We need a six-axis industrial robot arm on its own floor stand, to weld small steel parts and load the fixtures between welds.
We expect to take 800 a year. The control cabinet already exists.

1. It carries 6 kg from the tool flange on, including our 0.45 kg collision sensor, which is 58 mm long. The wrist bears 11.8 N m in roll, 9.8 N m in bend and 5.9 N m in twist.
2. It reaches 1.4 m from the vertical first axis to the wrist centre.
3. The three main axes turn at 210°/s, and the wrist axes at 420, 420 and 620°/s.
4. It repeats a position within ±0.1 mm.
5. The first axis turns through at least 300°, so that one arm serves stations on both sides.
6. A torch 300 mm long, pointing straight down from the sensor, reaches a 900 mm high bench 1.1 m from the first axis.
7. A 10 kg wire feeder rides on the arm. It is held by four M8 screws on a 48 mm square.
8. The tool flange follows ISO 9409-1-40-4-M6.
9. The cabinet has 200 V servo drives and 24 V brake supplies. Its two cables end in size 16B rectangular plugs, one for 32 power pins and one with 40 signal pins.
10. The stand keeps within 1.2 m square of floor. The arm without its stand is lifted by a 200 kg hoist.
11. It works in weld spatter and grinding dust.
12. After four weeks without power it starts again without re-zeroing.
13. Any one cable can be replaced without replacing the others.
14. Arm and stand, without the cabinet, cost us no more than €12,000 to make.

---

## What 6 kg at 1.4 m asks of the shoulder

The links follow from the reach. The shoulder stands 160 mm ahead of the waist axis, the lower arm is 580 mm long, and the wrist centre lies 650 mm along and 125 mm above the elbow: 160 + 580 + √(650² + 125²) = 1,402 mm.

The shoulder's worst case is the arm stretched level:

- The payload at the flange gives 6 × 9.81 × 1.33 = 78 N m.
- The feeder, 140 mm ahead of the elbow axis, gives 10 × 9.81 × 0.72 = 71 N m. Further out it would cost more, and it would roll with the forearm.
- With the links' own weight the total is about 390 N m, an estimate still to be tested.

The bench sets the stand's height. With the torch down, the wrist centre is 900 + 300 + 58 + 100 = 1,358 mm above the floor and 940 mm ahead of the shoulder. The shoulder is 430 mm above the arm's foot. On the bare floor the distance would be 1,321 mm, but the arm spans only 1,242. On a 400 mm stand it is 1,078.

## Where the motors sit

| Choice | Taken | Alternative | Why it loses |
|---|---|---|---|
| Elbow drive | Motor and reducer at the elbow | Linkage driven from the shoulder | It saves 7.0 × 9.81 × 0.58 = 40 N m, which J2 can bear by estimate, but adds links and bearings to the cost |
| Waist | Motor on the axis, solid reducer, cables round it | Hollow reducer, motor beside it | It needs another reducer type and a gear pair; the solid unit also serves the shoulder |
| Wrist motors | In the forearm, with belts | At the elbow, with nested shafts | The motors cost J2 only 1.42 × 9.81 × 1.05 = 15 N m; nested shafts need more bearings and bevel gears |
| Stand | Welded box tube | Cast pedestal | A large casting for a part that stock tube can do |

## Six drives against their loads

±0.1 mm at 1.4 m is a quarter of an arcminute at the waist. That rules out ordinary planetary gears with several arcminutes of play. The main axes get cycloidal reducers and the wrist axes strain wave units.

Efficiency is taken as 0.85 for cycloidal and 0.7 for strain wave units.

| Axis | Load, N m | Motor gives, N m | Reducer rating, N m | Motor at top speed / limit, rpm |
|---|---|---|---|---|
| J1 | acceleration only | 2.55 × 105 × 0.85 = 228 | 412 | 3,675 / 5,000 |
| J2 | 390 | 4.77 × 105 × 0.85 = 426 | 412 | 3,675 / 4,000 |
| J3 | 130, estimate | 1.59 × 126 × 0.85 = 170 | 245 | 4,410 / 5,000 |
| J4 | 11.8 | 33 | 39 | 5,960 / 6,000 |
| J5 | 9.8 | 0.32 × 80 × 0.7 = 18 | 15 | 5,600 / 6,000 |
| J6 | 5.9 | 0.32 × 50 × 0.7 = 11 | 7 | 5,240 / 6,000 |

J4's motor drives through 37 and 63 teeth, and two shaft seals take about 0.15 N m: (0.64 × 63/37 − 0.15) × 50 × 0.7 = 33 N m. A 100 W motor would leave 14, too little over 11.8 for a cold start. J6's motor speed includes the turn that J5's bend adds to its belt.

The reducers' own bearings carry the links. At J5 a 6810 ball bearing takes the wrist's other side. In the lower arm, J2's peak of 1,029 N m gives about 20 MPa beside the lower window, where the hollow section is 116 × 72 mm with 7 mm walls.

## Turning 340° without wringing the cables

Two trunks, Ø18 and Ø12, lie in a rolling loop round the waist's pedestal. Each has its own lane between two plastic troughs. The loop's bend has a radius of 81.5 mm, 4.5 times the thicker trunk and 6.8 times the thinner. Moving cable usually asks for 7.5 or more, so the maker must confirm both, or the trunks must be split into thinner ones.

From the turret, conduits run along the lower arm to the elbow. A branch block in the turret and another in the elbow take keyed plugs, so each cable is made up and changed alone.

The wrist motors' leads pass through the hollow J4 drive in a guard tube. They twist ±180° over 530 mm between clips, which is 340° a metre. They must be robot cable rated for ±360° a metre.

## Iron up to the elbow, aluminium beyond it

By estimate J2 has 22 N m to spare, which is only 3.9 kg at the elbow. Iron would add 1.6 kg for each kilogram of aluminium there, so the castings from the elbow outward are in A356. The lower arm stays in ductile iron, more than twice as stiff for the same section.

At 800 a year, sand casting suits the large housings. They need sand cores in any case, and dies would burden the cost.

| Pieces | Material | Process and what it asks |
|---|---|---|
| Base | cast iron | sand-cast with cores, milled; about 1.2° draft, 3 mm stock |
| Turret, lower arm | ductile iron | the same; windows let the arm's core out |
| Elbow housing and cover, forearm, wrist body, side covers, connector box | A356 | sand-cast; joints and fits milled, elbow cover only drilled and spot-faced |
| Stand | S235 | sawn tube and plasma-cut plate, welded; seat milled afterwards |
| Lid, connector, motor and fork plates | S235 | laser-cut, flat |
| Gear plate | 6061-T6 | milled |
| Roll gears | 16MnCr5 | hobbed, hardened, ground |
| Shafts, trunnion, tool flange | C45 | turned; bearing seats ground |
| Stop posts | S355 | turned |
| Cable tube | stainless 304 | sawn |
| Tube guide and bush | acetal | turned |
| Cable troughs | HDPE | moulded |
| Gaskets | foam, NBR | die-cut |

## If an axis overruns

Sleeved steel posts stop the three main axes 1.5° past their ranges. They bear peak torque; after a full-speed run they are bent and replaced. The elbow's post stands in aluminium, so its socket is 76 mm deep, against 36 in iron, and a Ø19 waist makes the post give before the casting.

## Putting it together and keeping it running

Motors, reducers, bearings, belts, mitre gears, seals, connectors and the collision sensor are bought.

1. Weld the stand, then mill the seat and ream the pin holes in one set-up.
2. Join turret and base round the J1 reducer, with the trunks already in their lanes.
3. Bolt the base down; fit the connector box, J1 and J2 motors and lower arm.
4. Build the elbow on the bench and hang it on the arm.
5. Screw the forearm on through the fork's window, then fit the wrist, flange and belts.
6. Grease, close the covers, and zero the axes with gauge pins and a key.

The main reducers are greased through M10×1 plugs. The encoder cell sits behind the connector plate.

## Check against the brief

1. Payload: not shown. J2's 390 of 412 N m is an estimate, and a load centred 66 mm beyond the flange adds 4. The links must be weighed and the sum redone before release, then tested. Wrist moments: met, with drives rated 26, 15 and 7 N m. At 9.8 N m in bend, the centre of a full 6 kg, sensor included, may lie only 66 mm from the flange, 8 mm beyond the sensor's face.
2. Reach: met, 1,402 mm.
3. Speeds: within the motors' limits, J4 by under 1%. Torque at these speeds is open: lifting the stretched arm takes 4.4 N m of J2's motor at 3,675 rpm, and 1,000 W gives its 4.77 only up to 2,000. Under full load J3's motor needs about 560 of its 500 W, and J5's 103 of 100. The three torque curves must cover this, or larger motors are needed. Acceleration is to be tested.
4. Repeatability: to be tested.
5. Waist: met, 340°.
6. Bench: met, 1,078 of 1,242 mm.
7. Feeder: met, a pad with four M8 on a 48 mm square on the elbow.
8. Flange: met, four M6 on a 40 mm circle, 25 mm pilot, 6 mm pin.
9. Cabinet: met, 200 V motors, 24 V brakes, 16B sockets with 32 and 40 contacts; the sockets differ, so the plugs cannot be swapped.
10. Floor: met, 1,026 mm over the feet. Hoist: met by estimate, 144 of 200 kg.
11. Spatter and dust: covers sealed, but the tray has open 8 mm drains and the conduits no spatter sleeves yet; to be tested with both guarded.
12. Power-off: met, 0.2 mA × 672 h = 0.13 Ah of the 2.4 Ah usual in an AA lithium cell, which is not modelled.
13. Cables: met, though a trunk needs the turret lifted.
14. Cost: not costed; the parts list must be priced against €12,000 before release. Served by one reducer type for J1 and J2, one motor for J5 and J6, sand castings, flat plates and stock tube.

Weak spots:

- J2's margin is thin. If the weighed links use it up, J2 needs a larger motor and reducer.
- The arm can hit the stand's top before J2's forward limit, so the controller needs a floor zone.
- The stand must be anchored for full speed.
- In J5's last 10° upward, the sensor pushes the tool hose's slack aside; the hose must be rerouted or J5's range cut.

design.py (build123d, millimetres) builds the pieces and their assembly, and ends with product, the parts list, where each made piece names the folder of its shop programs. Its other words: bodies: what moves as one, the first standing still; joins: how the copies of a body hold; joints: a tree, each at 0 in the pose drawn; couples: gears, screws, belts and cables; cables: drawn only; order: each copy with the way it comes from, and how far; show: about six seconds of the product at work; yearly: how many are made in a year; spec: the ratings, loads, sizes and flows of such a product; drives: what moves each axis; tools: tool points with their payload; unit: two parts of one bought reducer or screw. Part 1 of 6:

FILE: design.py
"""Six-axis welding and handling arm, 6 kg, 1.4 m reach, on its stand. It faces -x; its left side is -y."""

import math
from bisect import bisect
from functools import cache
from itertools import accumulate
from typing import NamedTuple

from build123d import *


# ---------------------------------------------------------------- axes and pose
STAND_H = 400  # floor to mounting face
J2_X, J2_Z = -160, 430  # shoulder axis, from the waist axis and the mounting face
ARM_L = 580  # shoulder to elbow
OFFSET = 125  # elbow to roll axis
FORE_L = 650
FLANGE_L = 100  # wrist centre to tool face
LEAN, PITCH = 53.5, 7.5  # lower arm back from upright, forearm up from level
J1_RANGE, J2_RANGE = (-170, 170), (-155, 90)  # the shoulder counts from upright, backward
J3_RANGE = (-80, 190)  # the forearm counts from square to the lower arm, upward; at -88 it would lie on the shoulder
OVERRUN = 1.5  # from the end of a range to its stop, degrees

# ---------------------------------------------------------------- shop standards
DRAFT = 1.2  # on cast walls, degrees
STOCK = 3  # on cast faces that are machined
SPOT = 2  # depth of a spot face in a cast face
BLEND = 3  # where cast walls meet
PILOT = 3  # depth of the recess that centres a link on a reducer
LEAD_IN = 0.5  # chamfer on seats
EDGE_BREAK = 0.4  # on the rims of machined faces that a hand meets; small pieces are tumbled
TIGHT = 0.02  # off a bore in aluminium, for a bearing or pin that is pressed in
SLIP = 0.02  # over a small pin, in the hole that slides onto it
SNUG = 0.01  # interference of a ground seat in steel, for a bearing or pin
DOWEL_D, DOWEL_L = 8, 16  # clocks a link on its carrier
HEAD_UNDER, HEAD_LAND = {3: 0.01, 4: 0.02, 6: 0.02, 8: 0.02}, 0.15  # diamond heads of clocking pins, f7: under their size; their lands, in diameters
PLUG_M, PLUG_PITCH, PLUG_L, PLUG_RING = 10, 1, 8, (10.2, 13.5, 1)  # grease ports: DIN 908 on a copper ring
SQUEEZED = 0.78  # depth of an O-ring's groove, in cords
MOTOR_CORD, MOTOR_RING_W, MOTOR_RING_H = 1.5, 2, 1.15  # O-ring round a main motor's spigot, and its recess
SHEET, THIN_SHEET = 3.04, 1.9
POST_D, POST_IN, POST_L = 24, 36, 60  # stop posts of the three main axes: across, in the socket, free
POST_COLLAR, POST_BORE, BUMPER_D, POST_BOSS = (30, 2), 8.5, 36, 44  # their collar, counterbore, sleeve and cast boss
J3_POST_IN, J3_POST_BOSS, POST_WAIST = 76, 52, (19, 10, 4.5)  # the elbow's stands in aluminium: socket, boss, and its waist: across, long, ramps
P_CLIP_T, P_CLIP_LEGS, P_CLIP_W = 2.3, 1.8, (12, 14.4)  # P-clips for M5: band with its liner, both legs, width of band and liner
ZERO_PIN, FLANGE_ZERO_PIN = 8, 4  # an axis is zeroed with a pin in two reamed holes
ZERO_SLOT, ZERO_FLOOR = (6, 10), 60  # the roll axis, with a key in two slots: wide, long; their floor from the axis
LID_GASKET, PLATE_GASKET, SIDE_GASKET = (3, 2), (2, 1.4), (0.5, 0.4)  # thickness, free and squeezed
COARSE = {3: 0.5, 4: 0.7, 5: 0.8, 6: 1, 8: 1.25, 10: 1.5, 12: 1.75, 16: 2}
CLEARANCE = {3: 3.4, 4: 4.5, 5: 5.5, 6: 6.6, 8: 9, 10: 11, 16: 18}
CAP_HEAD = {3: (5.5, 2.5), 4: (7, 3), 5: (8.5, 4), 6: (10, 5), 8: (13, 6), 10: (16, 8), 16: (24, 14)}  # across, key
BUTTON_HEAD = {3: (5.7, 1.65, 2), 4: (7.6, 2.2, 2.5), 5: (9.5, 2.75, 3)}  # across, high, key
SUNK_HEAD = {4: (8.96, 2.48, 2.5)}


# ---------------------------------------------------------------- bought drives
class Motor(NamedTuple):
    """AC servo motor: flange face on z = 0, shaft up, sockets toward +x."""
    name: str
    square: float
    corners: float  # across the flange's corners
    pcd: float
    screw: int
    spigot: float
    spigot_l: float
    shaft: float
    shaft_l: float
    plate: float  # flange thickness
    stator_l: float
    brake_l: float
    cap_l: float
    cap_d: float
    socket: float  # how far the sockets stand out
    key: tuple  # width, length, depth in the shaft, middle over the flange (DIN 6885)
    grams: tuple  # stator, rotor, brake, encoder


class Cycloid(NamedTuple):
    """Two-stage cycloidal reducer with its own angular-contact pair: case seat on z = 0, carrier up."""
    name: str
    ratio: int
    od: float
    flange: float
    spigot: float
    pcd: float
    screw: int
    out_d: float
    out_z: float
    out_pcd: float
    out_screw: int
    motor_z: float  # motor face below the seat
    chamber: float  # grease room behind the spigot
    ring: tuple  # O-ring under the case: bore, cord
    grams: tuple  # case, carrier, input gear


class Wave(NamedTuple):
    """Hollow strain wave unit with crossed rollers: flange seat on z = 0, output up."""
    name: str
    ratio: int
    od: float
    flange: float
    pcd: float
    count: int
    screw: int
    body: float
    depth: float
    out_z: float
    length: float
    bore: float
    shaft: float
    out_d: float
    out_pcd: float
    out_count: int
    in_d: float
    in_pcd: float
    proud: float  # how far the output stands out of the housing
    grams: tuple  # housing, output, input shaft


SERVO = "AC servo motor {} W, 200 V, {} N m, top speed {} rpm, with shaft seal, thermal protector, 24 V spring brake and 17-bit absolute encoder"
J1_MOTOR = Motor(SERVO.format(800, 2.55, 5000), 100, 134, 115, 8, 95, 5, 22, 40, 12, 66, 24, 42, 100, 20, (6, 25, 3.5, 24.5), (2900, 800, 900, 300))
J2_MOTOR = Motor(SERVO.format(1000, 4.77, 4000), 130, 165, 145, 8, 110, 6, 22, 40, 12, 66, 24, 32, 112, 22, (6, 25, 3.5, 24.5), (4300, 1300, 1300, 350))
J3_MOTOR = Motor(SERVO.format(500, 1.59, 5000), 80, 104, 90, 6, 70, 5, 16, 30, 8, 70, 30, 30, 72, 12, (5, 16, 3, 19), (1800, 450, 600, 200))
J4_MOTOR = Motor(SERVO.format(200, 0.64, 6000), 60, 80, 70, 5, 50, 5, 11, 30, 7, 42, 28, 20, 56, 9, (4, 16, 2.5, 20), (620, 170, 290, 80))
WRIST_MOTOR = Motor(SERVO.format(100, 0.32, 6000), 40, 54, 46, 4, 30, 2.5, 8, 22, 8, 50, 25, 20, 38, 8, (2, 8, 1.2, 11.5), (380, 90, 190, 50))
J2_STEM = 48  # the shoulder motor's power plug stands on a long socket
MAIN_GEAR = Cycloid("cycloidal reducer, size 42, 105 to 1, 412 N m", 105, 159, 22, 131, 145, 6, 112, 44, 84, 10, 60, 120, (133, 1.5), (2500, 3800, 260))
ELBOW_GEAR = Cycloid("cycloidal reducer, size 25, 126 to 1, 245 N m", 126, 133, 20, 113, 123, 5, 94, 42, 68, 8, 50, 92, (114, 1), (1500, 2300, 130))
CASE_SCREWS, CARRIER_SCREWS = 16, 9
SPIGOT_L, CARRIER_BACK, CARRIER_TAP = 13, 20, 20  # behind the seat: the case, the carrier; thread in the carrier
CARRIER_RING = (40, 2)  # O-ring round the grease outlet
ROLL_GEAR = Wave("strain wave reducer, hollow unit 25 with output pilot, 50 to 1, 39 N m, bore 29", 50, 115, 9, 102, 12, 4, 90, 27.5, 21, 55.5, 29, 35, 76, 57, 12, 42, 35.5, 4, (1400, 420, 200))
TWIST_GEAR = Wave("strain wave reducer, high-torque hollow unit 14, 50 to 1, 7 N m, bore 14", 50, 74, 7, 64, 8, 3, 54, 26, 19, 52.5, 14, 18, 45, 34, 8, 27, 20.5, 1, (483, 142, 74))
BEND_GEAR, BEND_RATIO = "strain wave reducer, flat unit 17 with input shaft, 80 to 1, 15 N m", 80
BEND_OD, BEND_FLANGE, BEND_PCD, BEND_BODY = 76, 6, 69, 62
BEND_OUT_D, BEND_OUT_Z, BEND_OUT_PCD = 48, 23, 24
BEND_PIN_D, BEND_PIN_L, BEND_PIN_OUT, BEND_PIN_AT = 5, 10, 4, [(20, 0)]  # shares the torque with the output's screws
ROLL_PIN, TWIST_PIN = (4, 10), (3, 8)  # across, long: they clock the forearm and the flange on their reducers' outputs
SHAFT_D, FLAT, KEYWAY = 8, 0.5, 0.2  # all wrist shafts; a flat for a set screw; room over a key
BELT_PITCH, BELT_W, BELT_BACK, BELT_LAND = 3, 6, 0.8, 0.38  # HTD 3M
BELT_TOOTH = [(0.35, 1.1), (0.65, 0.9), (0.85, 0.55), (0.95, 0)]  # half a tooth: along, deep
PULLEY_TEETH, PULLEY_HUB, PULLEY_HUB_L, PULLEY_FACE, PULLEY_FLANGE = 24, 18, 5, 7, 26
MITRE_TEETH, MITRE_FACE, MITRE_BACK, MITRE_HUB = 20, 5, 20, 16  # module 1; back face from the apex
ROLL_BEARING, BEND_BEARING, CROSS_BEARING = (30, 42, 7), (50, 65, 7), (8, 19, 6)  # 6806, 6810, 698
ROLL_SEAL, REAR_SEAL, SEAL_SUNK = (30, 47, 7), (30, 40, 5), 0.3  # before and behind the roll gears; how far each lies under its seat's mouth

# ---------------------------------------------------------------- stand
STAND_W, PLATE = 940, 15.88
TOP_CHAMFER = 1  # on the top's cut edges
LEG, RAIL, TUBE_WALL, TUBE_R = 76.2, 63.5, 3.175, 6
LEG_AT = (STAND_W - LEG) / 2 - 3
LOW_RAIL_Z = 205
PAD_W, PAD_OUT, LEVEL_AT = 140, 14, 48  # foot plate, its shift outward, its levelling bolt
ANCHOR_AT = (LEVEL_AT, -40)  # for an M16 floor anchor: at full speed the arm would rock a loose stand
SEAT_DEPTH, SEAT_MARGIN, SEAT_ISLAND = 1, 3, 200  # the base's seat is milled into the welded stand, round an island under its hollow
SERVICE_D = 110  # under the base, for the waist's carrier screws

# ---------------------------------------------------------------- base and connector box
FOOT_W, FOOT_H, FOOT_R, FOOT_BOLTS = 335, 20, 22, 290
LOCATING_AT, LOCATING_D = 110, 10
PIN_SHANK, PIN_HEAD, PIN_TAPER, PIN_LAND = (8, 10), (9.98, 16), (5, 15), 2  # locating pins: m6 and f7, across and long; the tip: long, degrees; the diamond's lands
BASE_PARTING = 8
COLUMN_R, COLUMN_H, COLUMN_IN = 151, 166, 139
PEDESTAL_R, PEDESTAL_IN, PEDESTAL_ROOF, BASE_FLOOR = 70, 56, 100, 22
NECK_X, NECK_W, NECK_H, NECK_BLEND = 207, 236, 128, 25
PASSAGE_W, PASSAGE_H, PASSAGE_Z = 194, 88, 68
TRUNKS = [(18, 121), (12, 97)]  # power and signals: diameter, radius round the waist
CLAMP_R, BASE_CLAMP, DECK_CLAMP, CLAMP_AXIS = 108, -60, -102, 13  # their clamps: radius, the two angles, height of a half
LOOP_ANGLE = DECK_CLAMP - 100  # where they turn back; this bend rolls half as far as the waist turns
GUARD_T = 1  # the polyamide guard round each trunk's loop
TROUGH_IN, TROUGH_WALLS, TROUGH_H, TROUGH_SPAN = 90, (107.5, 134), 93, 250  # the loop's two troughs: inner edge, divider and outer wall, height, degrees
TROUGH_T, TROUGH_DRAFT = 3, 0.55  # their floor and mean wall
TROUGH_FROM, TROUGH_SCREW_STEP = (BASE_CLAMP - 28, DECK_CLAMP - 10), 76  # where the lower and the upper one begin; from screw to screw, degrees
POST_AT, STOP_LUG_W, STOP_LUG_H = 185, 20, 22  # the waist's stop post, and the lug on the neck that it meets
DRAIN_X, DRAIN_DROP, DRAIN_TUBE, DRAIN_NOSE = 180, 17, 8, 20  # the waist's used grease is led to a plug in the neck
BOX_L, BOX_W, BOX_H, BOX_Z, BOX_WALL, BOX_BACK = 83, 278, 140, 80, 5, 8
BOX_SEAT = 6.5  # the back wall under its screws
BOX_BOSS = 9  # the plate's screws from the edges
SOCKET_Y, SOCKET_Z = (-88, -22), 78
SOCKET_HOLES, SOCKET_CUT, SOCKET_W, SOCKET_L, SOCKET_H = (32, 103), (35, 82), 43, 93, 29  # size 16B bulkhead housing
SOCKET_FLANGE, SOCKET_BACK, LEVER_PIVOT = 5, 12, (26.5, 14)
EARTH_Y, EARTH_STUD = -106, (-55, 56)  # earth screw of base and box; earth stud of the plate
LUG_RING, LUG_NECK, LUG_L, LUG_SLEEVE, LUG_AXIS = (4.3, 8.5, 0.8), 7.8, 18.3, 4.9, 2  # cable lug for M4
M4_WASHER, TOOTHED_WASHER, SPRING_WASHER, FOOT_WASHER = (4.3, 9, 0.8), (4.3, 8, 0.8), (4.1, 7.6, 0.9), (17, 30, 3)
EARTH_BOSS = 12  # under an earth screw; it is faced and kept free of paint
BOARD_X, BOARD_Y, BOARD_HOLES, BOARD_RIM, BOARD_T, STANDOFF_L = 252, 50, (30, 118), 6, 1.6, 10

# ---------------------------------------------------------------- turret
RING_R, RING_IN, RING_Z, DECK_Z, DECK = 163, 153, 160, 222, 10
J1_SEAT, J1_BOSS = 166, 84
TRAY_R, TRAY_IN, TRAY_Z, TRAY_TOP, TRAY_WALL = 215, 98, 176, 252, 8
TRAY_ANGLES = (-58, -41, -24, 85)  # its left end, the step out, the full radius, its right end
LID_SCREW_R, LID_SCREW_ANGLES = 204, (-21, 9, 44, 75)
HOOD_X, HOOD_Y, HOOD_TOP = (-148, 28), (96, 228), 272
HOOD_GLANDS = [(-116, 194), (-68, 200)]  # for the power conduit and the signal conduit
WING_R, WING_TOP, WING_END, WING_WALL = 153, 332, 58, 12
SCUPPERS, SCUPPER_D = (-142, -162), 10  # drain the deck outward through the wing wall: angles, across
UPRIGHT_Y, UPRIGHT_WEB = (56, 100), 14
UPRIGHT = [(-132, 215), (50, 215), (42, 262, 60), (-46, 386, 120), (-75, 450), (-244, 440), (-228, 362, 120), (-146, 270, 80)]  # x, z, radius
UPRIGHT_POCKET = [(-116, 232, 8), (30, 232, 8), (26, 256, 8), (-30, 334, 8), (-50, 300, 20), (-126, 278, 8)]
BARREL_R, BARREL_Y, BARREL_COLLAR = 94, (4, 102), (86, 20)  # the collar on the motor's side: radius, length
J2_INLET_AT = (32, 83)  # the shoulder's grease inlet from its axis: x, z
EYE_Y, EYE_BOSS, EYE_RISE = 50, 34, 7  # the boss for a lifting eye: its place, across, its seat over the barrel
J1_POST_Z, EAR_R, EAR_TOP = 191, 26, 240  # the ear that carries the waist's stop post
J2_POST_Y, J2_POST_ALONG = 108, 95  # the shoulder's stop posts: their seats, and where they meet the arm
ZERO_LUG, J1_ZERO_R, J1_ZERO_TURN, J2_ZERO_R = -116, 169, 90, 92  # the lug's angle; zeroing holes, and the waist's turn that pairs them
TRAY_BLOCK_SIZE, ELBOW_BLOCK_SIZE, BLOCK_HOLES, BLOCK_EAR = (48, 44, 50), (80, 48, 26), 18, 5  # branch blocks of the harness
PLUGS = {"Trunk": (24, 26), "Harness": (18, 22), "Signal": (14, 18), "Power lead": (10, 14), "Signal lead": (8, 10)}  # theirs: wide, high
PLUG_IN, PLUG_OUT = 8, 14  # in the socket, and out of it
NOTCH_R, NOTCH_W, NOTCH_H = 128.5, 38, 24  # in the tray's left end
NOTCH_LEADS = [(8, 115.5), (6, 124), (9, 133), (6, 142)]  # diameter, radius
TRAY_BLOCK, TRAY_CLAMP, TRAY_EARTH = (165, 26), (176, 58), (186, -14)  # radius, angle
HARNESSES = [(14, -11), (10, 11)]  # up the arm, power and signals: diameter, place in their clamp
CONDUITS, HOSE, GLAND_L, GLAND_H = [(34, 32), (21, 25)], (28, 25), 10, 22  # diameter, and its fitting's thread

# ---------------------------------------------------------------- lower arm: x along it, z to its front
ARM_ROWS = [  # x, inner y, outer y, back z, front z, fullness, parting
    (40, 110, 174, -72, 68, (4, 3.5), 0),
    (110, 114, 186, -75, 54, (5, 3.2), 0),
    (200, 120, 192, -71, 45, (6, 3), 0),
    (320, 120, 186, -67, 40, (6, 3), 0),
    (440, 115, 168, -65, 41, (6, 3), 0),
    (500, 113, 152, -61, 44, (5, 3), 0),
    (560, 112, 139, -52, 48, (4, 3), 0),
]
ARM_WALL, ARM_HOLLOW = 7, (98, 500)
WINDOWS = [(176, 238, -30, 21), (336, 406, -30, 16)]  # x from, to, z from, to
HUB2_R, HUB2_Y, HUB2_IN, HUB2_FLOOR = 86, 176, 70, 126
HUB3_R, HUB3_Y, HUB3_IN, HUB3_FLOOR = 62, 142, 44, 127
HUB_STOCK = 2.5  # on their floors, which the screws' seats are sunk into
HUB_FLAT = 2  # the vises grip the hubs by these flats
J2_STRIKERS = (60, 112, 122, 160, -78, 62)  # flats that meet the shoulder's stop posts: x, y and z, each from and to
J3_STRIKERS = (478, 524, 120, 144, -64, 47)  # and the elbow's
J3_ZERO_AT, ZERO_EAR_Y, ZERO_EAR = (58, 49), (110, 126), 10  # the elbow's zeroing hole from its axis: x, z; the ears round both holes
J3_EAR_REACH = 85  # the elbow's ear is cropped so far from its axis, for the stop post's sleeve to pass
VENT_AT, VENT_D = (444, -33), 10  # lets the core's sand out
CLIP_PADS, CLIP_Z, CLIP_REACH, CLIP_T, CLIP_LEGS = [(224, 194), (392, 183)], -18, 27, 2.8, 2.2

# ---------------------------------------------------------------- elbow: x to the rear, z up from the elbow axis
ELBOW_SIDE = [(62, 194), (-92, 194), (-92, 48), (-56, -44), (-30, -64), (30, -64), (62, -14)]  # x, z at the seam
ELBOW_LEFT, ELBOW_SEAM_Y, ELBOW_RIGHT, ELBOW_SEAM_X, SEAM = -96, 50, 70, -76, 1.5
SEAM_FOOT = [(ELBOW_SEAM_X, 30), (-66, 4), (-90, -5.4)]  # x, z: the seam turns to leave the wall square
LEFT_BEVEL, RIGHT_BEVEL = ((-50, 192), (-96, 144)), ((ELBOW_SEAM_Y + 4, 194), (ELBOW_RIGHT, 162))  # y, z
BULGE_SIDE = [(58, 47), (-59, 47), (-61, -14), (-50, -43), (-27, -58), (27, -58), (58, -11)]
BULGE_Y, BULGE_BEVEL = -124, 18
COVER_WALL, ELBOW_WALL, ELBOW_EDGE = 4, 7, 7
COVER_HOLE = 7  # for M5: the cover finds its place on four lugs that stay as cast
COVER_RECESS = (14, 1)  # round the rear screw: across, deep
LAP_W, LAP_GAP, LAP_T, SEAL_STRIP = 10, 2.8, 3.5, (8, 4)  # the housing's lip under the cover's edge, and the sponge strip on it
SHELF, SHELF_Z = [(-88, -62), (-74, -62), (6, 22), (6, 66), (-88, 66)], (60, 67)  # ties the roll tube to the elbow's barrel
SHELF_RIB = (-36, 6)  # x from, to
THROAT_X, THROAT_Y, THROAT_Z, THROAT_WALL = -180, (30, 102), (58, 188), 8  # box on the tube's right side; the conduits end in it
THROAT_ROOF, THROAT_WINDOWS = 18, [(47, 87, 30), (47, 157, 24)]  # its roof; the ways from it into the elbow: y, z, across
LOAD_PAD, LOAD_HOLES = (-140, 66, 191), 48  # four M8 in a pad on its roof carry a wire feeder: x, y, z, and their square
TUBE_END, TUBE_RADII, TUBE_IN = -296, (65, 63), 57
TUBE_FLARE, TUBE_BLEND = 2.5, 16  # where the tube grows out of the box
J3_BARREL, J3_COLLAR, J3_RING, CARRIER_PLAY = 53, 62, 68, 2
J3_POST_TAIL, J3_INLET_R = (22, 29), 47.5  # round the stop post's thread: across, long; the grease inlet beside the motor
ROLL_SEAT, GEAR_PAD, GEAR_ROOM = -280, -78, (70, 18)  # the gear room: across, deep
PAD_EDGE, PAD_R = 29, 42  # the pad that it is screwed to: its right edge, and its radius round the roll axis
GEAR_PLATE = [(43, -24, 30), (43, 18, 40), (9, 52, 7), (-81, 22, 12), (-81, -54, 10), (13, -54, 10)]  # y, z about the roll axis
GEAR_PLATE_T, GEAR_PLATE_BOSS, GEAR_PLATE_BOSS_H = 14, 34, 9
GEAR_PLATE_SCREWS = [(17, -42), (8, 44), (-50, 25), (-48, -49)]
GEAR_PLATE_PINS, GEAR_PLATE_PIN = [(-34, -46), (-66, 18)], (4, 7, 5)  # a round and a diamond pin: across, in the housing, out of it
GEAR_PLUGS = [(12, -26), (12, 26)]  # drain and filler
CORD_D, CORD_GROOVE, CORD_LAND = 2, 2.6, 3.5  # the cord that seals the gear room, its groove, and its middle from the room's wall
PINION_AT_YZ = (-48, -14)  # from the roll axis
MODULE, PINION_TEETH, GEAR_TEETH, GEAR_FACE, BACKLASH = 1, 37, 63, 7, 0.06
PINION_HUB, GEAR_HUB, GEAR_BORE, HUB_BLEND = (24, 8), (40, 9), ROLL_BEARING[0], 0.8  # hubs: across, long
GEAR_SHOULDER = (33, 0.5)  # on the roll gear, toward the 6806's inner ring: across, high
ROLL_SHAFT_D, ROLL_SHAFT_BORE, ROLL_SEATS_L, SHAFT_FLANGE = 29, 24, 43, 4.5
CABLE_TUBE_D, CABLE_TUBE_WALL, TUBE_SOCKET, TUBE_PLAY = 22.225, 1.5, 22.5, 0.5  # it lies in a socket at each end
LIP_D, LIP_L = 18, 2.5  # covers each of its sawn ends
GUIDE_L, GUIDE_COLLAR, GUIDE_RECESS = 13.5, (49, 3), (38, 2)  # its front socket; across, deep
BUSH_COLLAR, BUSH_NOSE, BUSH_Z = 30, 25, (15, 19, 20.5, 24)  # its rear socket; mouth, floor, step and end behind the gear room
FLOAT = 0.5  # behind the outer ring of a bearing that carries no thrust
ELBOW_GLANDS, ELBOW_BLOCK, ELBOW_EARTH = [(-148, 90), (-148, 150)], (18, 120), (-42, 120)  # x, z
ELBOW_INLETS = [(26, 13), (-28, 9)]  # the block's sockets for the two harnesses: below its middle, off the wall
HARNESS_CLIP_X, CLIP_BOSS = -31, 14  # both harnesses are clipped to the right wall before their plugs
BUNDLE_D, LEAD_CLIP_AT, LEAD_LUG = 12, (-6, 4, 172), (8, 29, 10)  # the wrist's four leads; their clip; its lug: before and beyond the screw, thick
BUNDLE, LEAD_TURN_X = [(0, -3), (4, 0), (0, 3), (-4, 0)], 22  # their places in the bundle: y, z; where it turns back
HOSE_BOSS, HOSE_BOSS_D = (-132, -64, 28), 46  # where the tool's hose leaves

# ---------------------------------------------------------------- forearm and wrist: origin at the wrist centre, x to the rear
ROOT_R = 62
ROOT_ROWS = [  # x, z from, to, y from, to, fullness, parting
    (236, -45, 45, -55, 55, 5, 0),
    (265, -47, 47, -55, 55, 4.5, 0),
    (295, -48, 48, -53, 53, 3, 0),
    (320, -54, 54, -56, 56, 2.2, 0),
    (344, -60, 60, -60, 60, 2, 0),
]
TIP_R, SIDE_H, SIDE_END, SIDE_CORNER = 45, 49, 252, 16  # side outline: tip radius, half height at the rear, rear end
FORK_Y, FLOOR_Y, SIDE_Y, CROTCH_X = 39, 46, 58, 114  # fork gap, floor and rim of the belt trays
FORE_WALL, ROOT_WALL, ROOT_HOLE, CROTCH_HOLE = 7, 11, 46, 68
SIDE_RIM, SIDE_COVER_H, SIDE_COVER_WALL = 5, 15.5, 3.5
SIDE_SCREWS_X, SIDE_BOSS = (52, 114, 240), 5.5
J5_MOTOR_X, J6_MOTOR_X = 207, 156  # belts of 486 and 384
MOTOR_WINDOW, WINDOW_R = (131, 232, 30.5), 6  # milled: x from, to, half height; its corners
FORE_CLIP_AT = (240, 25)  # the leads' clip on the motor bay's right wall: x, z
MOTOR_PLATE, MOTOR_PLATE_SCREWS, MOTOR_PLATE_SLOT = (48, 80), (26, 70), 4
FORK_PLATE, FORK_SCREW_Z = (74, 92), 40.5
HOSE_CLIPS = [(1, 200, 35, 90), (-1, 222, 30, 0)]  # their screws: top or underside, x, y, and the way that the legs point
PULLEY_Y = 53  # where the pulleys' hubs begin
BEND_ZERO_R, BEND_ZERO_EAR = 52, (16, 10)  # the wrist's zeroing holes under the bend axis, and the ear on the right prong: across, thick
WRIST_R, WRIST_Y, NOSE_R, WRIST_WALL = 38, 37, 36.5, 6
TRUNNION_SPIGOT, TRUNNION_FLANGE, TRUNNION_PCD, TRUNNION_Y = 34, 54, 42, (21, 52)
CROSS_COLLAR, CROSS_PLAY = 10, 0.2  # between the cross shaft's bearings; behind the outer one's ring
TOOL_D, TOOL_T, TOOL_PILOT, TOOL_PCD, TOOL_PIN = 50, 12, 25, 40, 6  # ISO 9409-1-40-4-M6
TOOL_PIN_IN, TOOL_PIN_OUT = 7, 5  # the pin that clocks the sensor: in the flange, and out of it
SENSOR_D, SENSOR_L, SENSOR_EAR, SENSOR_PIN_AT = 62, 58, 8, 9
SENSOR_PLUG, SENSOR_PLUG_Z = 12, 42  # across and long; its place, where plug and lead pass the forearm at both ends of the bend

# ---------------------------------------------------------------- sizes that follow
J1_MOTOR_Z, J1_OUT = J1_SEAT + MAIN_GEAR.motor_z, J1_SEAT - MAIN_GEAR.out_z
J2_SEAT = BARREL_Y[0] + MAIN_GEAR.motor_z
J2_OUT = J2_SEAT + MAIN_GEAR.out_z
J3_MOTOR_Y, J3_OUT = ELBOW_RIGHT - ELBOW_GEAR.motor_z, ELBOW_RIGHT + ELBOW_GEAR.out_z
ROLL_OUT = ROLL_SEAT - ROLL_GEAR.out_z
ROLL_IN = ROLL_OUT - 1 + ROLL_GEAR.length
GEAR_FLOOR = GEAR_PAD + GEAR_ROOM[1]
ROLL_SHAFT_L = GEAR_FLOOR + ROLL_BEARING[2] + REAR_SEAL[2] + 1 - ROLL_IN
CABLE_TUBE_END = GEAR_FLOOR + BUSH_Z[1] - TUBE_PLAY
CABLE_TUBE_L = CABLE_TUBE_END - (ROLL_OUT - GUIDE_L + LIP_L + TUBE_PLAY)
ROOT_X = FORE_L + ROLL_OUT  # the roll output's face, on the forearm
BEND_OUT = BEND_OUT_Z - FLOOR_Y
TWIST_OUT = TOOL_T - FLANGE_L
TWIST_SEAT = TWIST_OUT + TWIST_GEAR.out_z
TWIST_IN = TWIST_OUT - 1 + TWIST_GEAR.length
BELT_Y = PULLEY_Y + PULLEY_HUB_L + 1 + PULLEY_FACE / 2
BOX_END, BOX_TOP = NECK_X + BOX_L, BOX_Z + BOX_H / 2
TRAY_FLOOR, CLAMP_PAD = TRAY_Z + DECK, DECK_Z - DECK - 1
DRAIN_Z = PEDESTAL_ROOF + SPOT - DRAIN_DROP
FITTING_Y = THROAT_Y[1] - SPOT
CARRIER_DOWEL, ROLL_DOWEL, TWIST_DOWEL = ((d, long / 2, long / 2) for d, long in ((DOWEL_D, DOWEL_L), ROLL_PIN, TWIST_PIN))  # half of each stands in its reducer

BASE = Pos(0, 0, STAND_H)
ARM = BASE * Pos(J2_X, 0, J2_Z) * Rot(0, LEAN - 90, 0)
ELBOW = ARM * Pos(ARM_L, 0, 0) * Rot(0, 90 - LEAN + PITCH, 0)
FORE = ELBOW * Pos(-FORE_L, 0, OFFSET)

# ---------------------------------------------------------------- drawing aids
UP, DOWN, RIGHT, LEFT, REAR, FRONT = (0, 0, 1), (0, 0, -1), (0, 1, 0), (0, -1, 0), (1, 0, 0), (-1, 0, 0)
CENTRE = [(0, 0)]


def on(way, x=0, y=0, z=0, across=None):
    """The plane through a point that looks that way; its x is +X, or +Y if it looks along X."""
    return Plane(origin=(x, y, z), x_dir=across or (RIGHT if abs(way[0]) == 1 else REAR), z_dir=way)


def polar(r, angle):
    return r * math.cos(math.radians(angle)), r * math.sin(math.radians(angle))


def swung(x, y, angle):
    return tuple(a + b for a, b in zip(polar(x, angle), polar(y, angle + 90)))


def circle_of(count, pcd, start=0):
    return [polar(pcd / 2, start + 360 * k / count) for k in range(count)]


def corners_of(width, height, x=0, y=0):
    return [(x + i * width / 2, y + k * height / 2) for i, k in ((1, 1), (-1, 1), (-1, -1), (1, -1))]


def outline(points):
    """A closed sketch through corners (x, y) or (x, y, radius)."""
    with BuildSketch() as sketch:
        Polygon(*[p[:2] for p in points], align=None)
        for p in points:
            if len(p) > 2:
                fillet(sketch.vertices().sort_by_distance((*p[:2], 0))[0], p[2])
    return sketch.sketch


def oblong(x0, x1, y0, y1, radius=0):
    return outline([(*p, radius) if radius else p for p in ((x0, y0), (x1, y0), (x1, y1), (x0, y1))])


def discs(d, points=CENTRE):
    with BuildSketch() as sketch:
        with Locations(*points):
            Circle(d / 2)
    return sketch.sketch


def inset(shape, by):
    with BuildSketch() as sketch:
        add(shape)
        offset(amount=-by, kind=Kind.INTERSECTION)
    return sketch.sketch


def prism(shape, plane, low, high, mode=Mode.ADD):
    """Extrudes a sketch between two heights over a plane."""
    return extrude(plane.offset(low) * shape, amount=high - low, dir=plane.z_dir, mode=mode)


def rods(d, plane, low, high, points=CENTRE, mode=Mode.ADD):
    return prism(discs(d, points), plane, low, high, mode)


def bores(d, plane, low, high, points=CENTRE):
    return rods(d, plane, low, high, points, Mode.SUBTRACT)


def turned(profile, plane=Plane.XY, mode=Mode.ADD):
    """Revolves corners (r, z) or (r, z, radius) about the plane's normal."""
    upright = Plane(origin=plane.origin, x_dir=plane.x_dir, z_dir=-plane.y_dir)
    return revolve(upright * outline(profile), Axis(plane.origin, plane.z_dir), mode=mode)


def drafted(shape, plane, *heights, edge=0, angle=DRAFT, mode=Mode.ADD):
    """Extrudes a sketch with draft from its plane, up or down to each height, and rounds the far edge."""
    for height in heights:
        with BuildPart() as block:
            extrude(shape, amount=abs(height), dir=UP, taper=angle)
            if edge:
                fillet(block.faces().sort_by(Axis.Z)[-1].edges(), edge)
        add(plane * (block.part if height > 0 else block.part.mirror(Plane.XY)), mode=mode)


def blend(part, radius=BLEND):
    """Fillets the corners that the last feature made."""
    fillet(part.edges(Select.NEW), radius)


def section(x, y0, y1, z0, z1, n, mid):
    """The outline across X at x: y0 to y1 wide at height mid, z0 to z1 high, n how full; both halves have draft."""
    y, half, edges = (y0 + y1) / 2, (y1 - y0) / 2, []
    for high, power in zip((z1 - mid, z0 - mid), n):
        lean = math.tan(math.radians(1.5)) * abs(high)
        turns = [k * math.pi / 400 for k in range(401)]
        rise = [abs(math.sin(t)) ** (2 / power) if 0 < k < 400 else 0 for k, t in enumerate(turns)]
        fine = [Vector(x, y + (half - lean * r) * math.copysign(abs(math.cos(t)) ** (2 / power), math.cos(t)), mid + high * r) for t, r in zip(turns, rise)]
        run = [0, *accumulate((b - a).length for a, b in zip(fine, fine[1:]))]
        spots = [(bisect(run, s := run[-1] * k / 16) - 1, s) for k in range(1, 16)]
        points = [fine[0], *(fine[i] + (fine[i + 1] - fine[i]) * ((s - run[i]) / (run[i + 1] - run[i])) for i, s in spots), fine[-1]]
        ways = [Vector(0, -lean, way * high).normalized() * (run[-1] / 16) for way in (1, -1)]
        edges.append(Edge.make_spline(points, ways, parameters=list(range(17)), scale=False))
    return Wire(edges)


def lofted(rows, wall=0, plane=Plane.XY, count=14):
    """A smooth solid along X through rows (x, y0, y1, z0, z1, n, mid), set in by wall; it never overshoots a row."""
    flat = [(r[0], r[1] + wall, r[2] - wall, r[3] + wall, r[4] - wall, *(r[5] if isinstance(r[5], tuple) else (r[5], r[5])), r[6]) for r in rows]
    rates = [[(v - u) / (b[0] - a[0]) for u, v in zip(a, b)] for a, b in zip(flat, flat[1:])]
    slopes = [rates[0], *([2 * p * q / (p + q) if p * q > 0 else 0 for p, q in zip(a, b)] for a, b in zip(rates, rates[1:])), rates[-1]]
    wires = []
    for i in range(count):
        x = flat[0][0] + (flat[-1][0] - flat[0][0]) * i / (count - 1)
        k = min(bisect([r[0] for r in flat], x) - 1, len(flat) - 2)
        h = flat[k + 1][0] - flat[k][0]
        t = (x - flat[k][0]) / h
        r = [(1 + 2 * t) * (1 - t) ** 2 * a + t * (1 - t) ** 2 * h * p + t * t * (3 - 2 * t) * b + t * t * (t - 1) * h * q for a, b, p, q in zip(flat[k], flat[k + 1], slopes[k], slopes[k + 1])]
        wires.append(plane * section(*r[:5], (r[5], r[6]), r[7]))
    return Solid.make_loft(wires)


# ---------------------------------------------------------------- machined features; each plane looks out of the metal
class Flat(NamedTuple):
    """A face: the stock over the plane is taken off within the area."""
    plane: Plane
    area: Sketch
    stock: float = 6

    def cut(self):
        prism(self.area, self.plane, 0, self.stock, Mode.SUBTRACT)


class Pocket(NamedTuple):
    plane: Plane
    area: Sketch
    depth: float

    def cut(self):
        prism(self.area, self.plane, -self.depth, 0, Mode.SUBTRACT)


class Seat(NamedTuple):
    """A round recess; one that centres something is H7 and has a lead-in."""
    plane: Plane
    d: float
    depth: float
    fit: bool = True

    def cut(self):
        r, c = self.d / 2, LEAD_IN
        mouth = [(r, -c), (r + c, 0)] if self.fit else [(r, 0)]
        turned([(0, -self.depth), (r, -self.depth), *mouth, (0, 0)], self.plane, Mode.SUBTRACT)


class Holes(NamedTuple):
    """Drilled holes; kind is "drilled", "reamed", or "flat" for a spot face or counterbore."""
    plane: Plane
    points: list
    d: float
    depth: float
    kind: str = "drilled"

    def cut(self):
        bores(self.d, self.plane, -self.depth, 0, self.points)
        if self.kind == "reamed":
            bores(round(self.d - 0.2, 1), self.plane, -self.depth - 1, 0, self.points)


class Taps(NamedTuple):
    plane: Plane
    points: list
    m: int
    depth: float
    fine: float = 0
    pointed: bool = False  # the drill's point is drawn where it breaks out sideways

    @property
    def pitch(self):
        return self.fine or COARSE[self.m]

    @property
    def core(self):
        return round(self.m - self.pitch + 0.01, 1)

    @property
    def drilled(self):
        return self.depth + 2 * self.pitch

    def cut(self):
        bores(self.m, self.plane, -self.depth, 0, self.points)
        bores(self.core, self.plane, -self.drilled, 0, self.points)
        if self.pointed:
            turned([(0, -self.drilled), (self.core / 2, -self.drilled), (0, -self.drilled - 0.3 * self.core)], self.plane, Mode.SUBTRACT)


def machine(features):
    for feature in features.values():
        feature.cut()


def case_holes(gear):
    return circle_of(CASE_SCREWS, gear.pcd, 180 / CASE_SCREWS)


def carrier_holes(gear):
    return circle_of(CARRIER_SCREWS, gear.out_pcd)


def dowel_hole(gear):
    return [(-gear.out_pcd / 2, 0)]


def motor_holes(motor):
    return circle_of(4, motor.pcd, 45)


def spot_faces(plane, points, d):
    """The plane lies on the cast face."""
    return Holes(plane.offset(1), points, d, SPOT + 1, "flat")


def motor_ring_recess(plane, motor):
    return Seat(plane, motor.spigot + 2 * MOTOR_RING_W, MOTOR_RING_H, False)


def motor_seat(plane, motor):
    """Centres the motor, and with it the reducer's input gear; it begins under the O-ring's recess."""
    return Seat(plane.offset(-MOTOR_RING_H), motor.spigot, 20)


def post_socket(name, plane, face, deep=POST_IN):
    """For a stop post; the plane lies on its seat, which is so wide."""
    return {
        f"{name} seat": spot_faces(plane.offset(SPOT), CENTRE, face),
        f"{name} socket": Seat(plane, POST_D, deep),
        f"{name} screw": Taps(plane.offset(-deep), CENTRE, 8, 19),
    }


def p_clip(d):
    """A P-clip's axis: how far from its screw, and how high."""
    return 10.5 + d / 4, d / 2 + P_CLIP_T


def earth_point(plane):
    """The plane lies on the faced top of the boss."""
    return {"Earth face": spot_faces(plane.offset(SPOT), CENTRE, EARTH_BOSS + 2), "Earth screw": Taps(plane, CENTRE, 4, 14)}


def zero_slot(x, z, toward):
    """In the right side of a rim that ends at x, round an axis at the height z."""
    wide, long = ZERO_SLOT
    return Pocket(on(RIGHT, x, ZERO_FLOOR + 4, z, toward), oblong(-long, 2 * STOCK, -wide / 2, wide / 2, 2.5), 4)


def key_outline(key):
    with BuildSketch() as slot:
        SlotOverall(key[1], key[0])
    return slot.sketch


class Keyseat(NamedTuple):
    """DIN 6885 A, in a shaft that stands on z = 0."""
    d: float
    key: tuple

    @property
    def plane(self):
        """Its floor."""
        return on(REAR, self.d / 2 - self.key[2], 0, self.key[3], UP)

    def cut(self):
        prism(key_outline(self.key), self.plane, 0, self.key[2] + 1, Mode.SUBTRACT)


def key_top(d, key):
    return d / 2 - key[2] + key[0]


def keyway(d, key, low, high):
    prism(oblong(0, key_top(d, key) + KEYWAY, -key[0] / 2, key[0] / 2), Plane.XY, low, high, Mode.SUBTRACT)


def gasket(blank, sizes):
    with BuildPart() as sheet:
        extrude(blank, amount=sizes[0], dir=UP)
    return sheet.part


def carrier_face(name, plane, gear, wall):
    """What a link needs on a reducer's carrier; the plane lies on the carrier's face and looks at it."""
    return {
        f"{name} carrier pilot": Seat(plane.offset(PILOT), gear.out_d, PILOT),
        f"{name} carrier screws": Holes(plane, carrier_holes(gear), CLEARANCE[gear.out_screw], wall + 3),
        f"{name} dowel": Holes(plane, dowel_hole(gear), DOWEL_D, DOWEL_L / 2 + 1, "reamed"),
    }


def carrier_back(name, plane, gear, wall):
    """The screws' seats and the grease outlet behind it; the plane lies under the screws' heads."""
    return {
        f"{name} screw and plug seats": Holes(plane.offset(4), carrier_holes(gear) + CENTRE, max(CAP_HEAD[gear.out_screw][0] + 1, 15), 4, "flat"),
        f"{name} grease outlet": Taps(plane, CENTRE, PLUG_M, wall + 2, PLUG_PITCH),
    }


# ================================================================ stand
SEAT_Z = PLATE - SEAT_DEPTH
LEG_L, RAIL_L = STAND_H - SEAT_Z - PLATE, 2 * LEG_AT - LEG
SEAT_HALF, SEAT_R = FOOT_W / 2 + SEAT_MARGIN, FOOT_R + SEAT_MARGIN
SEAT_AREA = oblong(-SEAT_HALF, SEAT_HALF, -SEAT_HALF, SEAT_HALF, SEAT_R) - (discs(SEAT_ISLAND) - oblong(0, SEAT_HALF, -SEAT_R, SEAT_R))  # it drains to the service hole
BASE_DRAINS = circle_of(4, 2 * (TROUGH_IN - 6), 45)
FOOT_HOLES = corners_of(FOOT_BOLTS, FOOT_BOLTS)
LOCATING_HOLES = corners_of(2 * LOCATING_AT, FOOT_BOLTS)
STAND_TOP_CUTS = {
    "Drain holes": Holes(on(DOWN), BASE_DRAINS, CLEARANCE[8], PLATE + 1),
    "Foot bolts": Taps(on(UP, z=PLATE), FOOT_HOLES, 16, PLATE + 4),
    # The seat and the pins' holes are cut in one set-up, after welding.
    "Seat of the base": Flat(on(UP, z=SEAT_Z), SEAT_AREA),
    "Locating pins": Holes(on(UP, z=SEAT_Z), LOCATING_HOLES[::2], PIN_SHANK[0] - TIGHT, PIN_SHANK[1] + 0.5, "reamed"),
}
STAND_FOOT_CUTS = {
    "Levelling bolt": Taps(on(UP, z=PLATE), [(LEVEL_AT, LEVEL_AT)], 16, PLATE + 4),
    "Floor anchor": Holes(on(UP, z=PLATE), [ANCHOR_AT], CLEARANCE[16], PLATE + 1),
}


def top_blank():
    with BuildSketch() as blank:
        RectangleRounded(STAND_W, STAND_W, 4)
        Circle(SERVICE_D / 2, mode=Mode.SUBTRACT)
    return blank.sketch


def make_stand_top():
    with BuildPart() as top:
        extrude(top_blank(), amount=PLATE)
        under, over = top.faces().filter_by(Axis.Z).sort_by(Axis.Z)
        chamfer(under.edges() + over.outer_wire().edges(), TOP_CHAMFER)
        machine(STAND_TOP_CUTS)
    return top.part


def make_stand_foot():
    with BuildPart() as foot:
        prism(oblong(-PAD_W / 2, PAD_W / 2, -PAD_W / 2, PAD_W / 2, 4), Plane.XY, 0, PLATE)
        machine(STAND_FOOT_CUTS)
    return foot.part


def box_tube(side, length):
    with BuildPart() as tube:
        with BuildSketch():
            RectangleRounded(side, side, TUBE_R)
            RectangleRounded(side - 2 * TUBE_WALL, side - 2 * TUBE_WALL, TUBE_R - TUBE_WALL, mode=Mode.SUBTRACT)
        extrude(amount=length)
    return tube.part


def make_stand_leg():
    return box_tube(LEG, LEG_L)


def make_stand_rail():
    return box_tube(RAIL, RAIL_L)


# ================================================================ base
NECK_SCREWS = corners_of(NECK_W - 24, PASSAGE_H - 10)
PEDESTAL_WALL = J1_OUT - PEDESTAL_ROOF - SPOT
TROUGH_SCREWS = [polar(TRUNKS[1][1], (k - 1.5) * TROUGH_SCREW_STEP) for k in range(4)]
TROUGHS_ON = [on(way, z=z, across=(*polar(1, start - TROUGH_SPAN / 2), 0)) for way, z, start in zip((UP, DOWN), (BASE_FLOOR, DECK_Z - DECK), TROUGH_FROM)]
BASE_CUTS = {
    "Drain holes": Holes(on(UP, z=BASE_FLOOR), BASE_DRAINS, 8, BASE_FLOOR - BASE_PARTING + 2),
    "Mounting face": Flat(on(DOWN), oblong(-FOOT_W, FOOT_W, -FOOT_W, FOOT_W)),
    **carrier_back("J1", on(DOWN, z=PEDESTAL_ROOF + SPOT), MAIN_GEAR, PEDESTAL_WALL),
    "Pedestal top": Flat(on(UP, z=J1_OUT + PILOT), discs(2 * COLUMN_IN - 4)),
    **carrier_face("J1", on(UP, z=J1_OUT), MAIN_GEAR, PEDESTAL_WALL),
    "Foot bolt seats": spot_faces(on(UP, z=FOOT_H), FOOT_HOLES, 32),
    "Foot bolts": Holes(on(DOWN), FOOT_HOLES, CLEARANCE[16], FOOT_H + 1),
    "Locating holes": Holes(on(DOWN), LOCATING_HOLES, LOCATING_D, FOOT_H + 2, "reamed"),
    **{f"Locating hole {k}": Seat(on(DOWN, *p), LOCATING_D, 2 * LEAD_IN) for k, p in enumerate(LOCATING_HOLES, 1)},
    "J1 zeroing hole": Holes(on(UP, z=NECK_H), [polar(J1_ZERO_R, ZERO_LUG + J1_ZERO_TURN)], ZERO_PIN, 10, "reamed"),
    "Way for the grease tube": Holes(on(REAR, PEDESTAL_R + 2, 0, DRAIN_Z), CENTRE, DRAIN_TUBE + 4, PEDESTAL_R - PEDESTAL_IN + 4),
    "J1 drain seat": Holes(on(RIGHT, DRAIN_X, NECK_W / 2, DRAIN_Z), CENTRE, 18, 4, "flat"),
    "J1 grease drain": Taps(on(RIGHT, DRAIN_X, NECK_W / 2 - 4, DRAIN_Z), CENTRE, PLUG_M, (NECK_W - PASSAGE_W) / 2 - 2, PLUG_PITCH),
    "Trunk clamp screw": Taps(on(UP, z=BASE_FLOOR), [polar(CLAMP_R, BASE_CLAMP)], 5, BASE_FLOOR - BASE_PARTING + 2),
    "Trough screws": Taps(TROUGHS_ON[0], TROUGH_SCREWS, 4, 7),
    "Box face": Flat(on(REAR, NECK_X, 0, PASSAGE_Z), oblong(-NECK_W, NECK_W, -NECK_H, NECK_H), 8),
    "Box screws": Taps(on(REAR, NECK_X, 0, PASSAGE_Z), NECK_SCREWS, 6, 15),
    "Earth screw": Taps(on(REAR, NECK_X, EARTH_Y, PASSAGE_Z), CENTRE, 4, 12),
}


@cache
def base_outside():
    parting, lean = on(UP, z=BASE_PARTING), math.tan(math.radians(DRAFT)) * (COLUMN_H - FOOT_H)
    foot = oblong(-FOOT_W / 2, FOOT_W / 2, -FOOT_W / 2, FOOT_W / 2, FOOT_R)
    meets = math.degrees(math.asin(NECK_W / 2 / (COLUMN_R - 0.5)))
    side = [polar(COLUMN_R - 0.5, meets + 6), (*polar(COLUMN_R - 0.5, meets), NECK_BLEND), (NECK_X + 5, NECK_W / 2, 3)]
    neck = outline([(x, -y, *r) for x, y, *r in side] + side[::-1])
    with BuildPart() as base:
        drafted(foot, parting, FOOT_H - BASE_PARTING, edge=3, angle=2)
        drafted(foot, parting, -BASE_PARTING - STOCK, angle=2)
        turned([(0, FOOT_H - 1), (COLUMN_R + 9, FOOT_H - 1), (COLUMN_R + 9, FOOT_H), (COLUMN_R, FOOT_H, 7), (COLUMN_R - lean, COLUMN_H, 3), (0, COLUMN_H)])
        drafted(neck, parting, NECK_H - BASE_PARTING, edge=2)
        drafted(oblong(COLUMN_IN, NECK_X - 2, -STOP_LUG_W / 2, STOP_LUG_W / 2, 3), on(UP, z=NECK_H - 1), STOP_LUG_H + 1, edge=2)
        blend(base, 2)
    return base.part

@cache
def base_rooms():
    """The cable room round the pedestal with its passage to the box, and the hollow under the pedestal."""
    top = J1_OUT + PILOT + STOCK
    with BuildPart() as rooms:
        turned([(0, top), (PEDESTAL_R - 2, top, 2), (PEDESTAL_R, BASE_FLOOR, 8), (COLUMN_IN, BASE_FLOOR, 2), (COLUMN_IN, COLUMN_H + 5), (0, COLUMN_H + 5)])
        prism(oblong(-PASSAGE_W / 2, PASSAGE_W / 2, -PASSAGE_H / 2, PASSAGE_H / 2, 16), on(REAR, z=PASSAGE_Z), PEDESTAL_R + 10, NECK_X + 12)
        turned([(0, -8), (COLUMN_IN - 6, -8), (COLUMN_IN - 10, BASE_PARTING, 5), (PEDESTAL_IN + 2, BASE_PARTING, 8), (PEDESTAL_IN, PEDESTAL_ROOF, 4), (0, PEDESTAL_ROOF)])
    return rooms.part


def make_base():
    with BuildPart() as base:
        add(base_outside())
        add(base_rooms(), mode=Mode.SUBTRACT)
        machine(BASE_CUTS)
    return base.part


def make_cable_trough():
    """One stands in the base and one hangs under the deck, rim to rim. Together they give each trunk a smooth lane of its own, in which
    its loop rolls and leans outward with 40 N at most."""
    lean = math.tan(math.radians(TROUGH_DRAFT)) * TROUGH_H
    root, tip, (divider, outer), (head, sunk, key) = (TROUGH_T + lean) / 2, (TROUGH_T - lean) / 2, TROUGH_WALLS, SUNK_HEAD[4]

    def wall(r):
        return [(r - root, TROUGH_T, TROUGH_T / 2), (r - tip, TROUGH_H, 1), (r + tip, TROUGH_H, 1)]

    with BuildPart() as trough:
        with BuildSketch(Plane.XZ.rotated((0, 0, -TROUGH_SPAN / 2))):
            add(outline([(TROUGH_IN, 0), (TROUGH_IN + 0.2, TROUGH_T, 1), *wall(divider), (divider + root, TROUGH_T, TROUGH_T / 2), *wall(outer), (outer + root, 0)]))
        revolve(axis=Axis.Z, revolution_arc=TROUGH_SPAN)
        for p in TROUGH_SCREWS:
            turned([(0, -sunk), (head / 2 - sunk, -sunk), (head / 2, 0), (0, 0)], on(UP, *p, TROUGH_T), Mode.SUBTRACT)
        bores(CLEARANCE[4], Plane.XY, 0, TROUGH_T, TROUGH_SCREWS)
    return trough.part


POST_R, POST_NECK, POST_SEAT = POST_D / 2 - 0.02, POST_L - POST_COLLAR[1], POST_L - POST_BORE


def post_outside(deep):
    collar = POST_COLLAR[0] / 2
    return [(POST_R - 1, -deep), (POST_R, 1 - deep), (POST_R, POST_NECK), (collar, POST_NECK), (collar, POST_L - LEAD_IN), (collar - LEAD_IN, POST_L)]


def post_inside(deep):
    return [(7, POST_L), (7, POST_SEAT), (CLEARANCE[8] / 2, POST_SEAT), (CLEARANCE[8] / 2, -deep)]


def post_waist():
    across, long, ramp = POST_WAIST
    return [(POST_R, 0), (across / 2, ramp), (across / 2, ramp + long), (POST_R, 2 * ramp + long)]


def make_stop_post():
    """Its socket takes the load, and the screw only keeps it in. It bears its drive's peak torque without yielding. In a run at full
    speed and load it bends at about 900 N m and is then replaced: by 28 degrees at the waist (430 J) and 16 at the shoulder."""
    with BuildPart() as post:
        turned(post_outside(POST_IN) + post_inside(POST_IN))
    return post.part


def make_elbow_stop_post():
    """It bears the drive's peak of 7.4 kN without yielding. In a run at full speed its waist bends by 7 degrees at 13 to 17 kN,
    which presses the socket's mouth with 60 MPa at most; the casting yields at 90."""
    with BuildPart() as post:
        turned(post_outside(J3_POST_IN) + post_inside(J3_POST_IN))
        turned(post_waist(), mode=Mode.SUBTRACT)
    return post.part


# ================================================================ connector box
BOX_SCREWS = corners_of(BOX_W - 2 * BOX_BOSS, BOX_H - 2 * BOX_BOSS)
BOARD_SCREWS = corners_of(*BOARD_HOLES)
SOCKET_SCREWS = [p for y in SOCKET_Y for p in corners_of(*SOCKET_HOLES, y, SOCKET_Z - BOX_Z)]
BOX_ROOF = BOX_TOP - BOX_WALL - 1
BOX_FACE = oblong(-BOX_W, BOX_W, -BOX_H, BOX_H)
BOX_CUTS = {
    "Neck face": Flat(on(FRONT, NECK_X, 0, BOX_Z), BOX_FACE),
    "Plate face": Flat(on(REAR, BOX_END, 0, BOX_Z), BOX_FACE),
    "Neck screw seats": Holes(on(REAR, NECK_X + BOX_SEAT + 3, 0, PASSAGE_Z), NECK_SCREWS, 11, 3, "flat"),
    "Neck screws": Holes(on(REAR, NECK_X + BOX_SEAT, 0, PASSAGE_Z), NECK_SCREWS, CLEARANCE[6], BOX_BACK + 1),
    "Earth pad": Seat(on(REAR, NECK_X + BOX_SEAT + 3, EARTH_Y, PASSAGE_Z), 40, 3, False),
    "Earth screw": Holes(on(REAR, NECK_X + BOX_SEAT, EARTH_Y, PASSAGE_Z), CENTRE, CLEARANCE[4], BOX_BACK + 1),
    "Plate screws": Taps(on(REAR, BOX_END, 0, BOX_Z), BOX_SCREWS, 5, 11),
    "Board screw seats": Holes(on(UP, BOARD_X, BOARD_Y, BOX_TOP + 1), BOARD_SCREWS, 7, 3, "flat"),
    "Board screws": Holes(on(UP, BOARD_X, BOARD_Y, BOX_TOP - 2), BOARD_SCREWS, CLEARANCE[3], BOX_WALL + 1),
}
PLATE_CUTS = {"Earth stud": Holes(on(UP, z=SHEET), [EARTH_STUD], 4, SHEET + 1)}


@cache
def box_outside():
    with BuildPart() as box:
        drafted(oblong(-BOX_W / 2, BOX_W / 2, -BOX_H / 2, BOX_H / 2, 6), on(REAR, BOX_END + STOCK, 0, BOX_Z), -BOX_L - 2 * STOCK, angle=1)
    return box.part


def box_room():
    w, h = BOX_W / 2 - BOX_WALL - 1, BOX_H / 2 - BOX_WALL - 1
    with BuildSketch() as room:
        add(oblong(-w, w, -h, h))
        with Locations(*corners_of(2 * w, 2 * h)):  # columns for the plate's screws
            RectangleRounded(18, 18, 5, mode=Mode.SUBTRACT)
        fillet(room.vertices().filter_by(lambda v: abs(v.X) > w - 0.1 or abs(v.Y) > h - 0.1), BLEND)
    return room.sketch


@cache
def box_rooms():
    with BuildPart() as rooms:
        prism(box_room(), on(REAR, z=BOX_Z), NECK_X + BOX_BACK, BOX_END + 8)
        fillet(rooms.faces().sort_by(Axis.X)[0].edges(), 2.5)
        prism(oblong(-PASSAGE_W / 2, PASSAGE_W / 2, -PASSAGE_H / 2, PASSAGE_H / 2, 16), on(REAR, z=PASSAGE_Z), NECK_X - 8, NECK_X + 12)
    return rooms.part


def make_connector_box():
    with BuildPart() as box:
        add(box_outside())
        add(box_rooms(), mode=Mode.SUBTRACT)
        machine(BOX_CUTS)
    return box.part


def plate_outline():
    with BuildSketch() as blank:
        RectangleRounded(BOX_W - 2, BOX_H - 2, 5)
        add(discs(CLEARANCE[5], BOX_SCREWS), mode=Mode.SUBTRACT)
    return blank.sketch


def plate_gasket_blank():
    with BuildSketch() as blank:
        add(plate_outline())
        add(box_room(), mode=Mode.SUBTRACT)
    return blank.sketch


def make_plate_gasket():
    return gasket(plate_gasket_blank(), PLATE_GASKET)


def plate_blank():
    with BuildSketch() as blank:
        add(plate_outline())
        with Locations(*[(y, SOCKET_Z - BOX_Z) for y in SOCKET_Y]):
            RectangleRounded(*SOCKET_CUT, 2, mode=Mode.SUBTRACT)
        with Locations(*SOCKET_SCREWS):
            Circle(CLEARANCE[4] / 2, mode=Mode.SUBTRACT)
    return blank.sketch


def make_connector_plate():
    with BuildPart() as plate:
        extrude(plate_blank(), amount=SHEET)
        machine(PLATE_CUTS)
    return plate.part


BOARD_W, BOARD_L = (side + 2 * BOARD_RIM for side in BOARD_HOLES)
HOLDER_AT = (0, 8)  # the AA cell holder's plus pin
HOLDER_HOLES = [(HOLDER_AT[0] + x, HOLDER_AT[1] - y) for x, y in ((6, 2.75), (-6, 49.23))]


def make_battery_board():
    """Keeps the six encoders counting while the cabinet is off. To change its cell, the connector plate is swung aside with the cabinet on and the drives off."""
    with BuildPart() as board:
        with BuildSketch():
            Rectangle(BOARD_W, BOARD_L)
            with Locations(*BOARD_SCREWS):
                Circle(1.6, mode=Mode.SUBTRACT)
            with Locations(*HOLDER_HOLES):
                Circle(1.32, mode=Mode.SUBTRACT)
        extrude(amount=BOARD_T)
    return board.part


# ================================================================ turret
def shoulder(way, y):
    return on(way, J2_X, y, J2_Z)


LID_SCREWS = [polar(LID_SCREW_R, a) for a in LID_SCREW_ANGLES]
TRAY_DRAINS = [polar(184, -8), polar(184, 66)]
DECK_HOLES = [polar(118, -90), polar(118, -135)]  # hold the casting on the mill, and are then plugged
SCUPPERS_ON = [on((*polar(1, a), 0), *polar(WING_R + BLEND, a), DECK_Z + SCUPPER_D / 2 + 0.2, UP) for a in SCUPPERS]
J1_INLET = [(J1_MOTOR.square / 2 + 7.5, 0)]
J2_INLET = on(UP, J2_X + J2_INLET_AT[0], J2_SEAT - 25, J2_Z + J2_INLET_AT[1])
EYE_ON = on(UP, J2_X, EYE_Y, J2_Z + BARREL_R + EYE_RISE)
TRAY_BLOCK_SCREWS = [(-2, 0), (BLOCK_HOLES - 2, 0)]
TRAY_BLOCK_ON = Plane(origin=(*polar(*TRAY_BLOCK), TRAY_FLOOR), x_dir=(*polar(1, TRAY_BLOCK[1]), 0), z_dir=UP)
CLAMP_ON = Plane(origin=(*polar(CLAMP_R, DECK_CLAMP), CLAMP_PAD), x_dir=(*polar(1, DECK_CLAMP), 0), z_dir=DOWN)
TRAY_EARTH_ON = on(UP, *polar(*TRAY_EARTH), TRAY_FLOOR + SPOT, (*polar(1, TRAY_EARTH[1] + 95), 0))
J2_POSTS = [  # x, z from the shoulder axis: one under the arm's back, one in front of it
    swung(J2_POST_ALONG, J2_STRIKERS[4] - BUMPER_D / 2, 90 - J2_RANGE[1] - OVERRUN),
    swung(J2_POST_ALONG, J2_STRIKERS[5] + BUMPER_D / 2, 90 - J2_RANGE[0] + OVERRUN),
]
J2_POSTS_ON = {name: on(RIGHT, J2_X + x, J2_POST_Y, J2_Z + z) for name, (x, z) in zip(("Rear post", "Front post"), J2_POSTS)}
J2_ZERO_ON = on(RIGHT, J2_X, BARREL_Y[1], J2_Z - J2_ZERO_R)  # pairs with the arm's when the arm stands upright
NOTCH_ON = Plane(origin=(*polar(NOTCH_R, TRAY_ANGLES[0]), TRAY_TOP), x_dir=(*polar(1, TRAY_ANGLES[0]), 0), z_dir=UP)
TURRET_CUTS = {
    "Drain holes": Holes(on(UP, z=DECK_Z), TRAY_DRAINS, 8, DECK_Z - TRAY_Z + 2),
    "Deck plugs": Taps(on(UP, z=DECK_Z), DECK_HOLES, PLUG_M, DECK + 3, PLUG_PITCH),
    **{f"Scupper {k}": Holes(plane, CENTRE, SCUPPER_D, WING_WALL + 3 * BLEND) for k, plane in enumerate(SCUPPERS_ON, 1)},
    "Skirt rim": Flat(on(DOWN, z=RING_Z), discs(4 * RING_R)),
    "J1 case face": Flat(on(DOWN, z=J1_SEAT), discs(2 * RING_IN - 6)),
    "J1 case seat": Seat(on(DOWN, z=J1_SEAT), MAIN_GEAR.spigot, SPIGOT_L + 1),
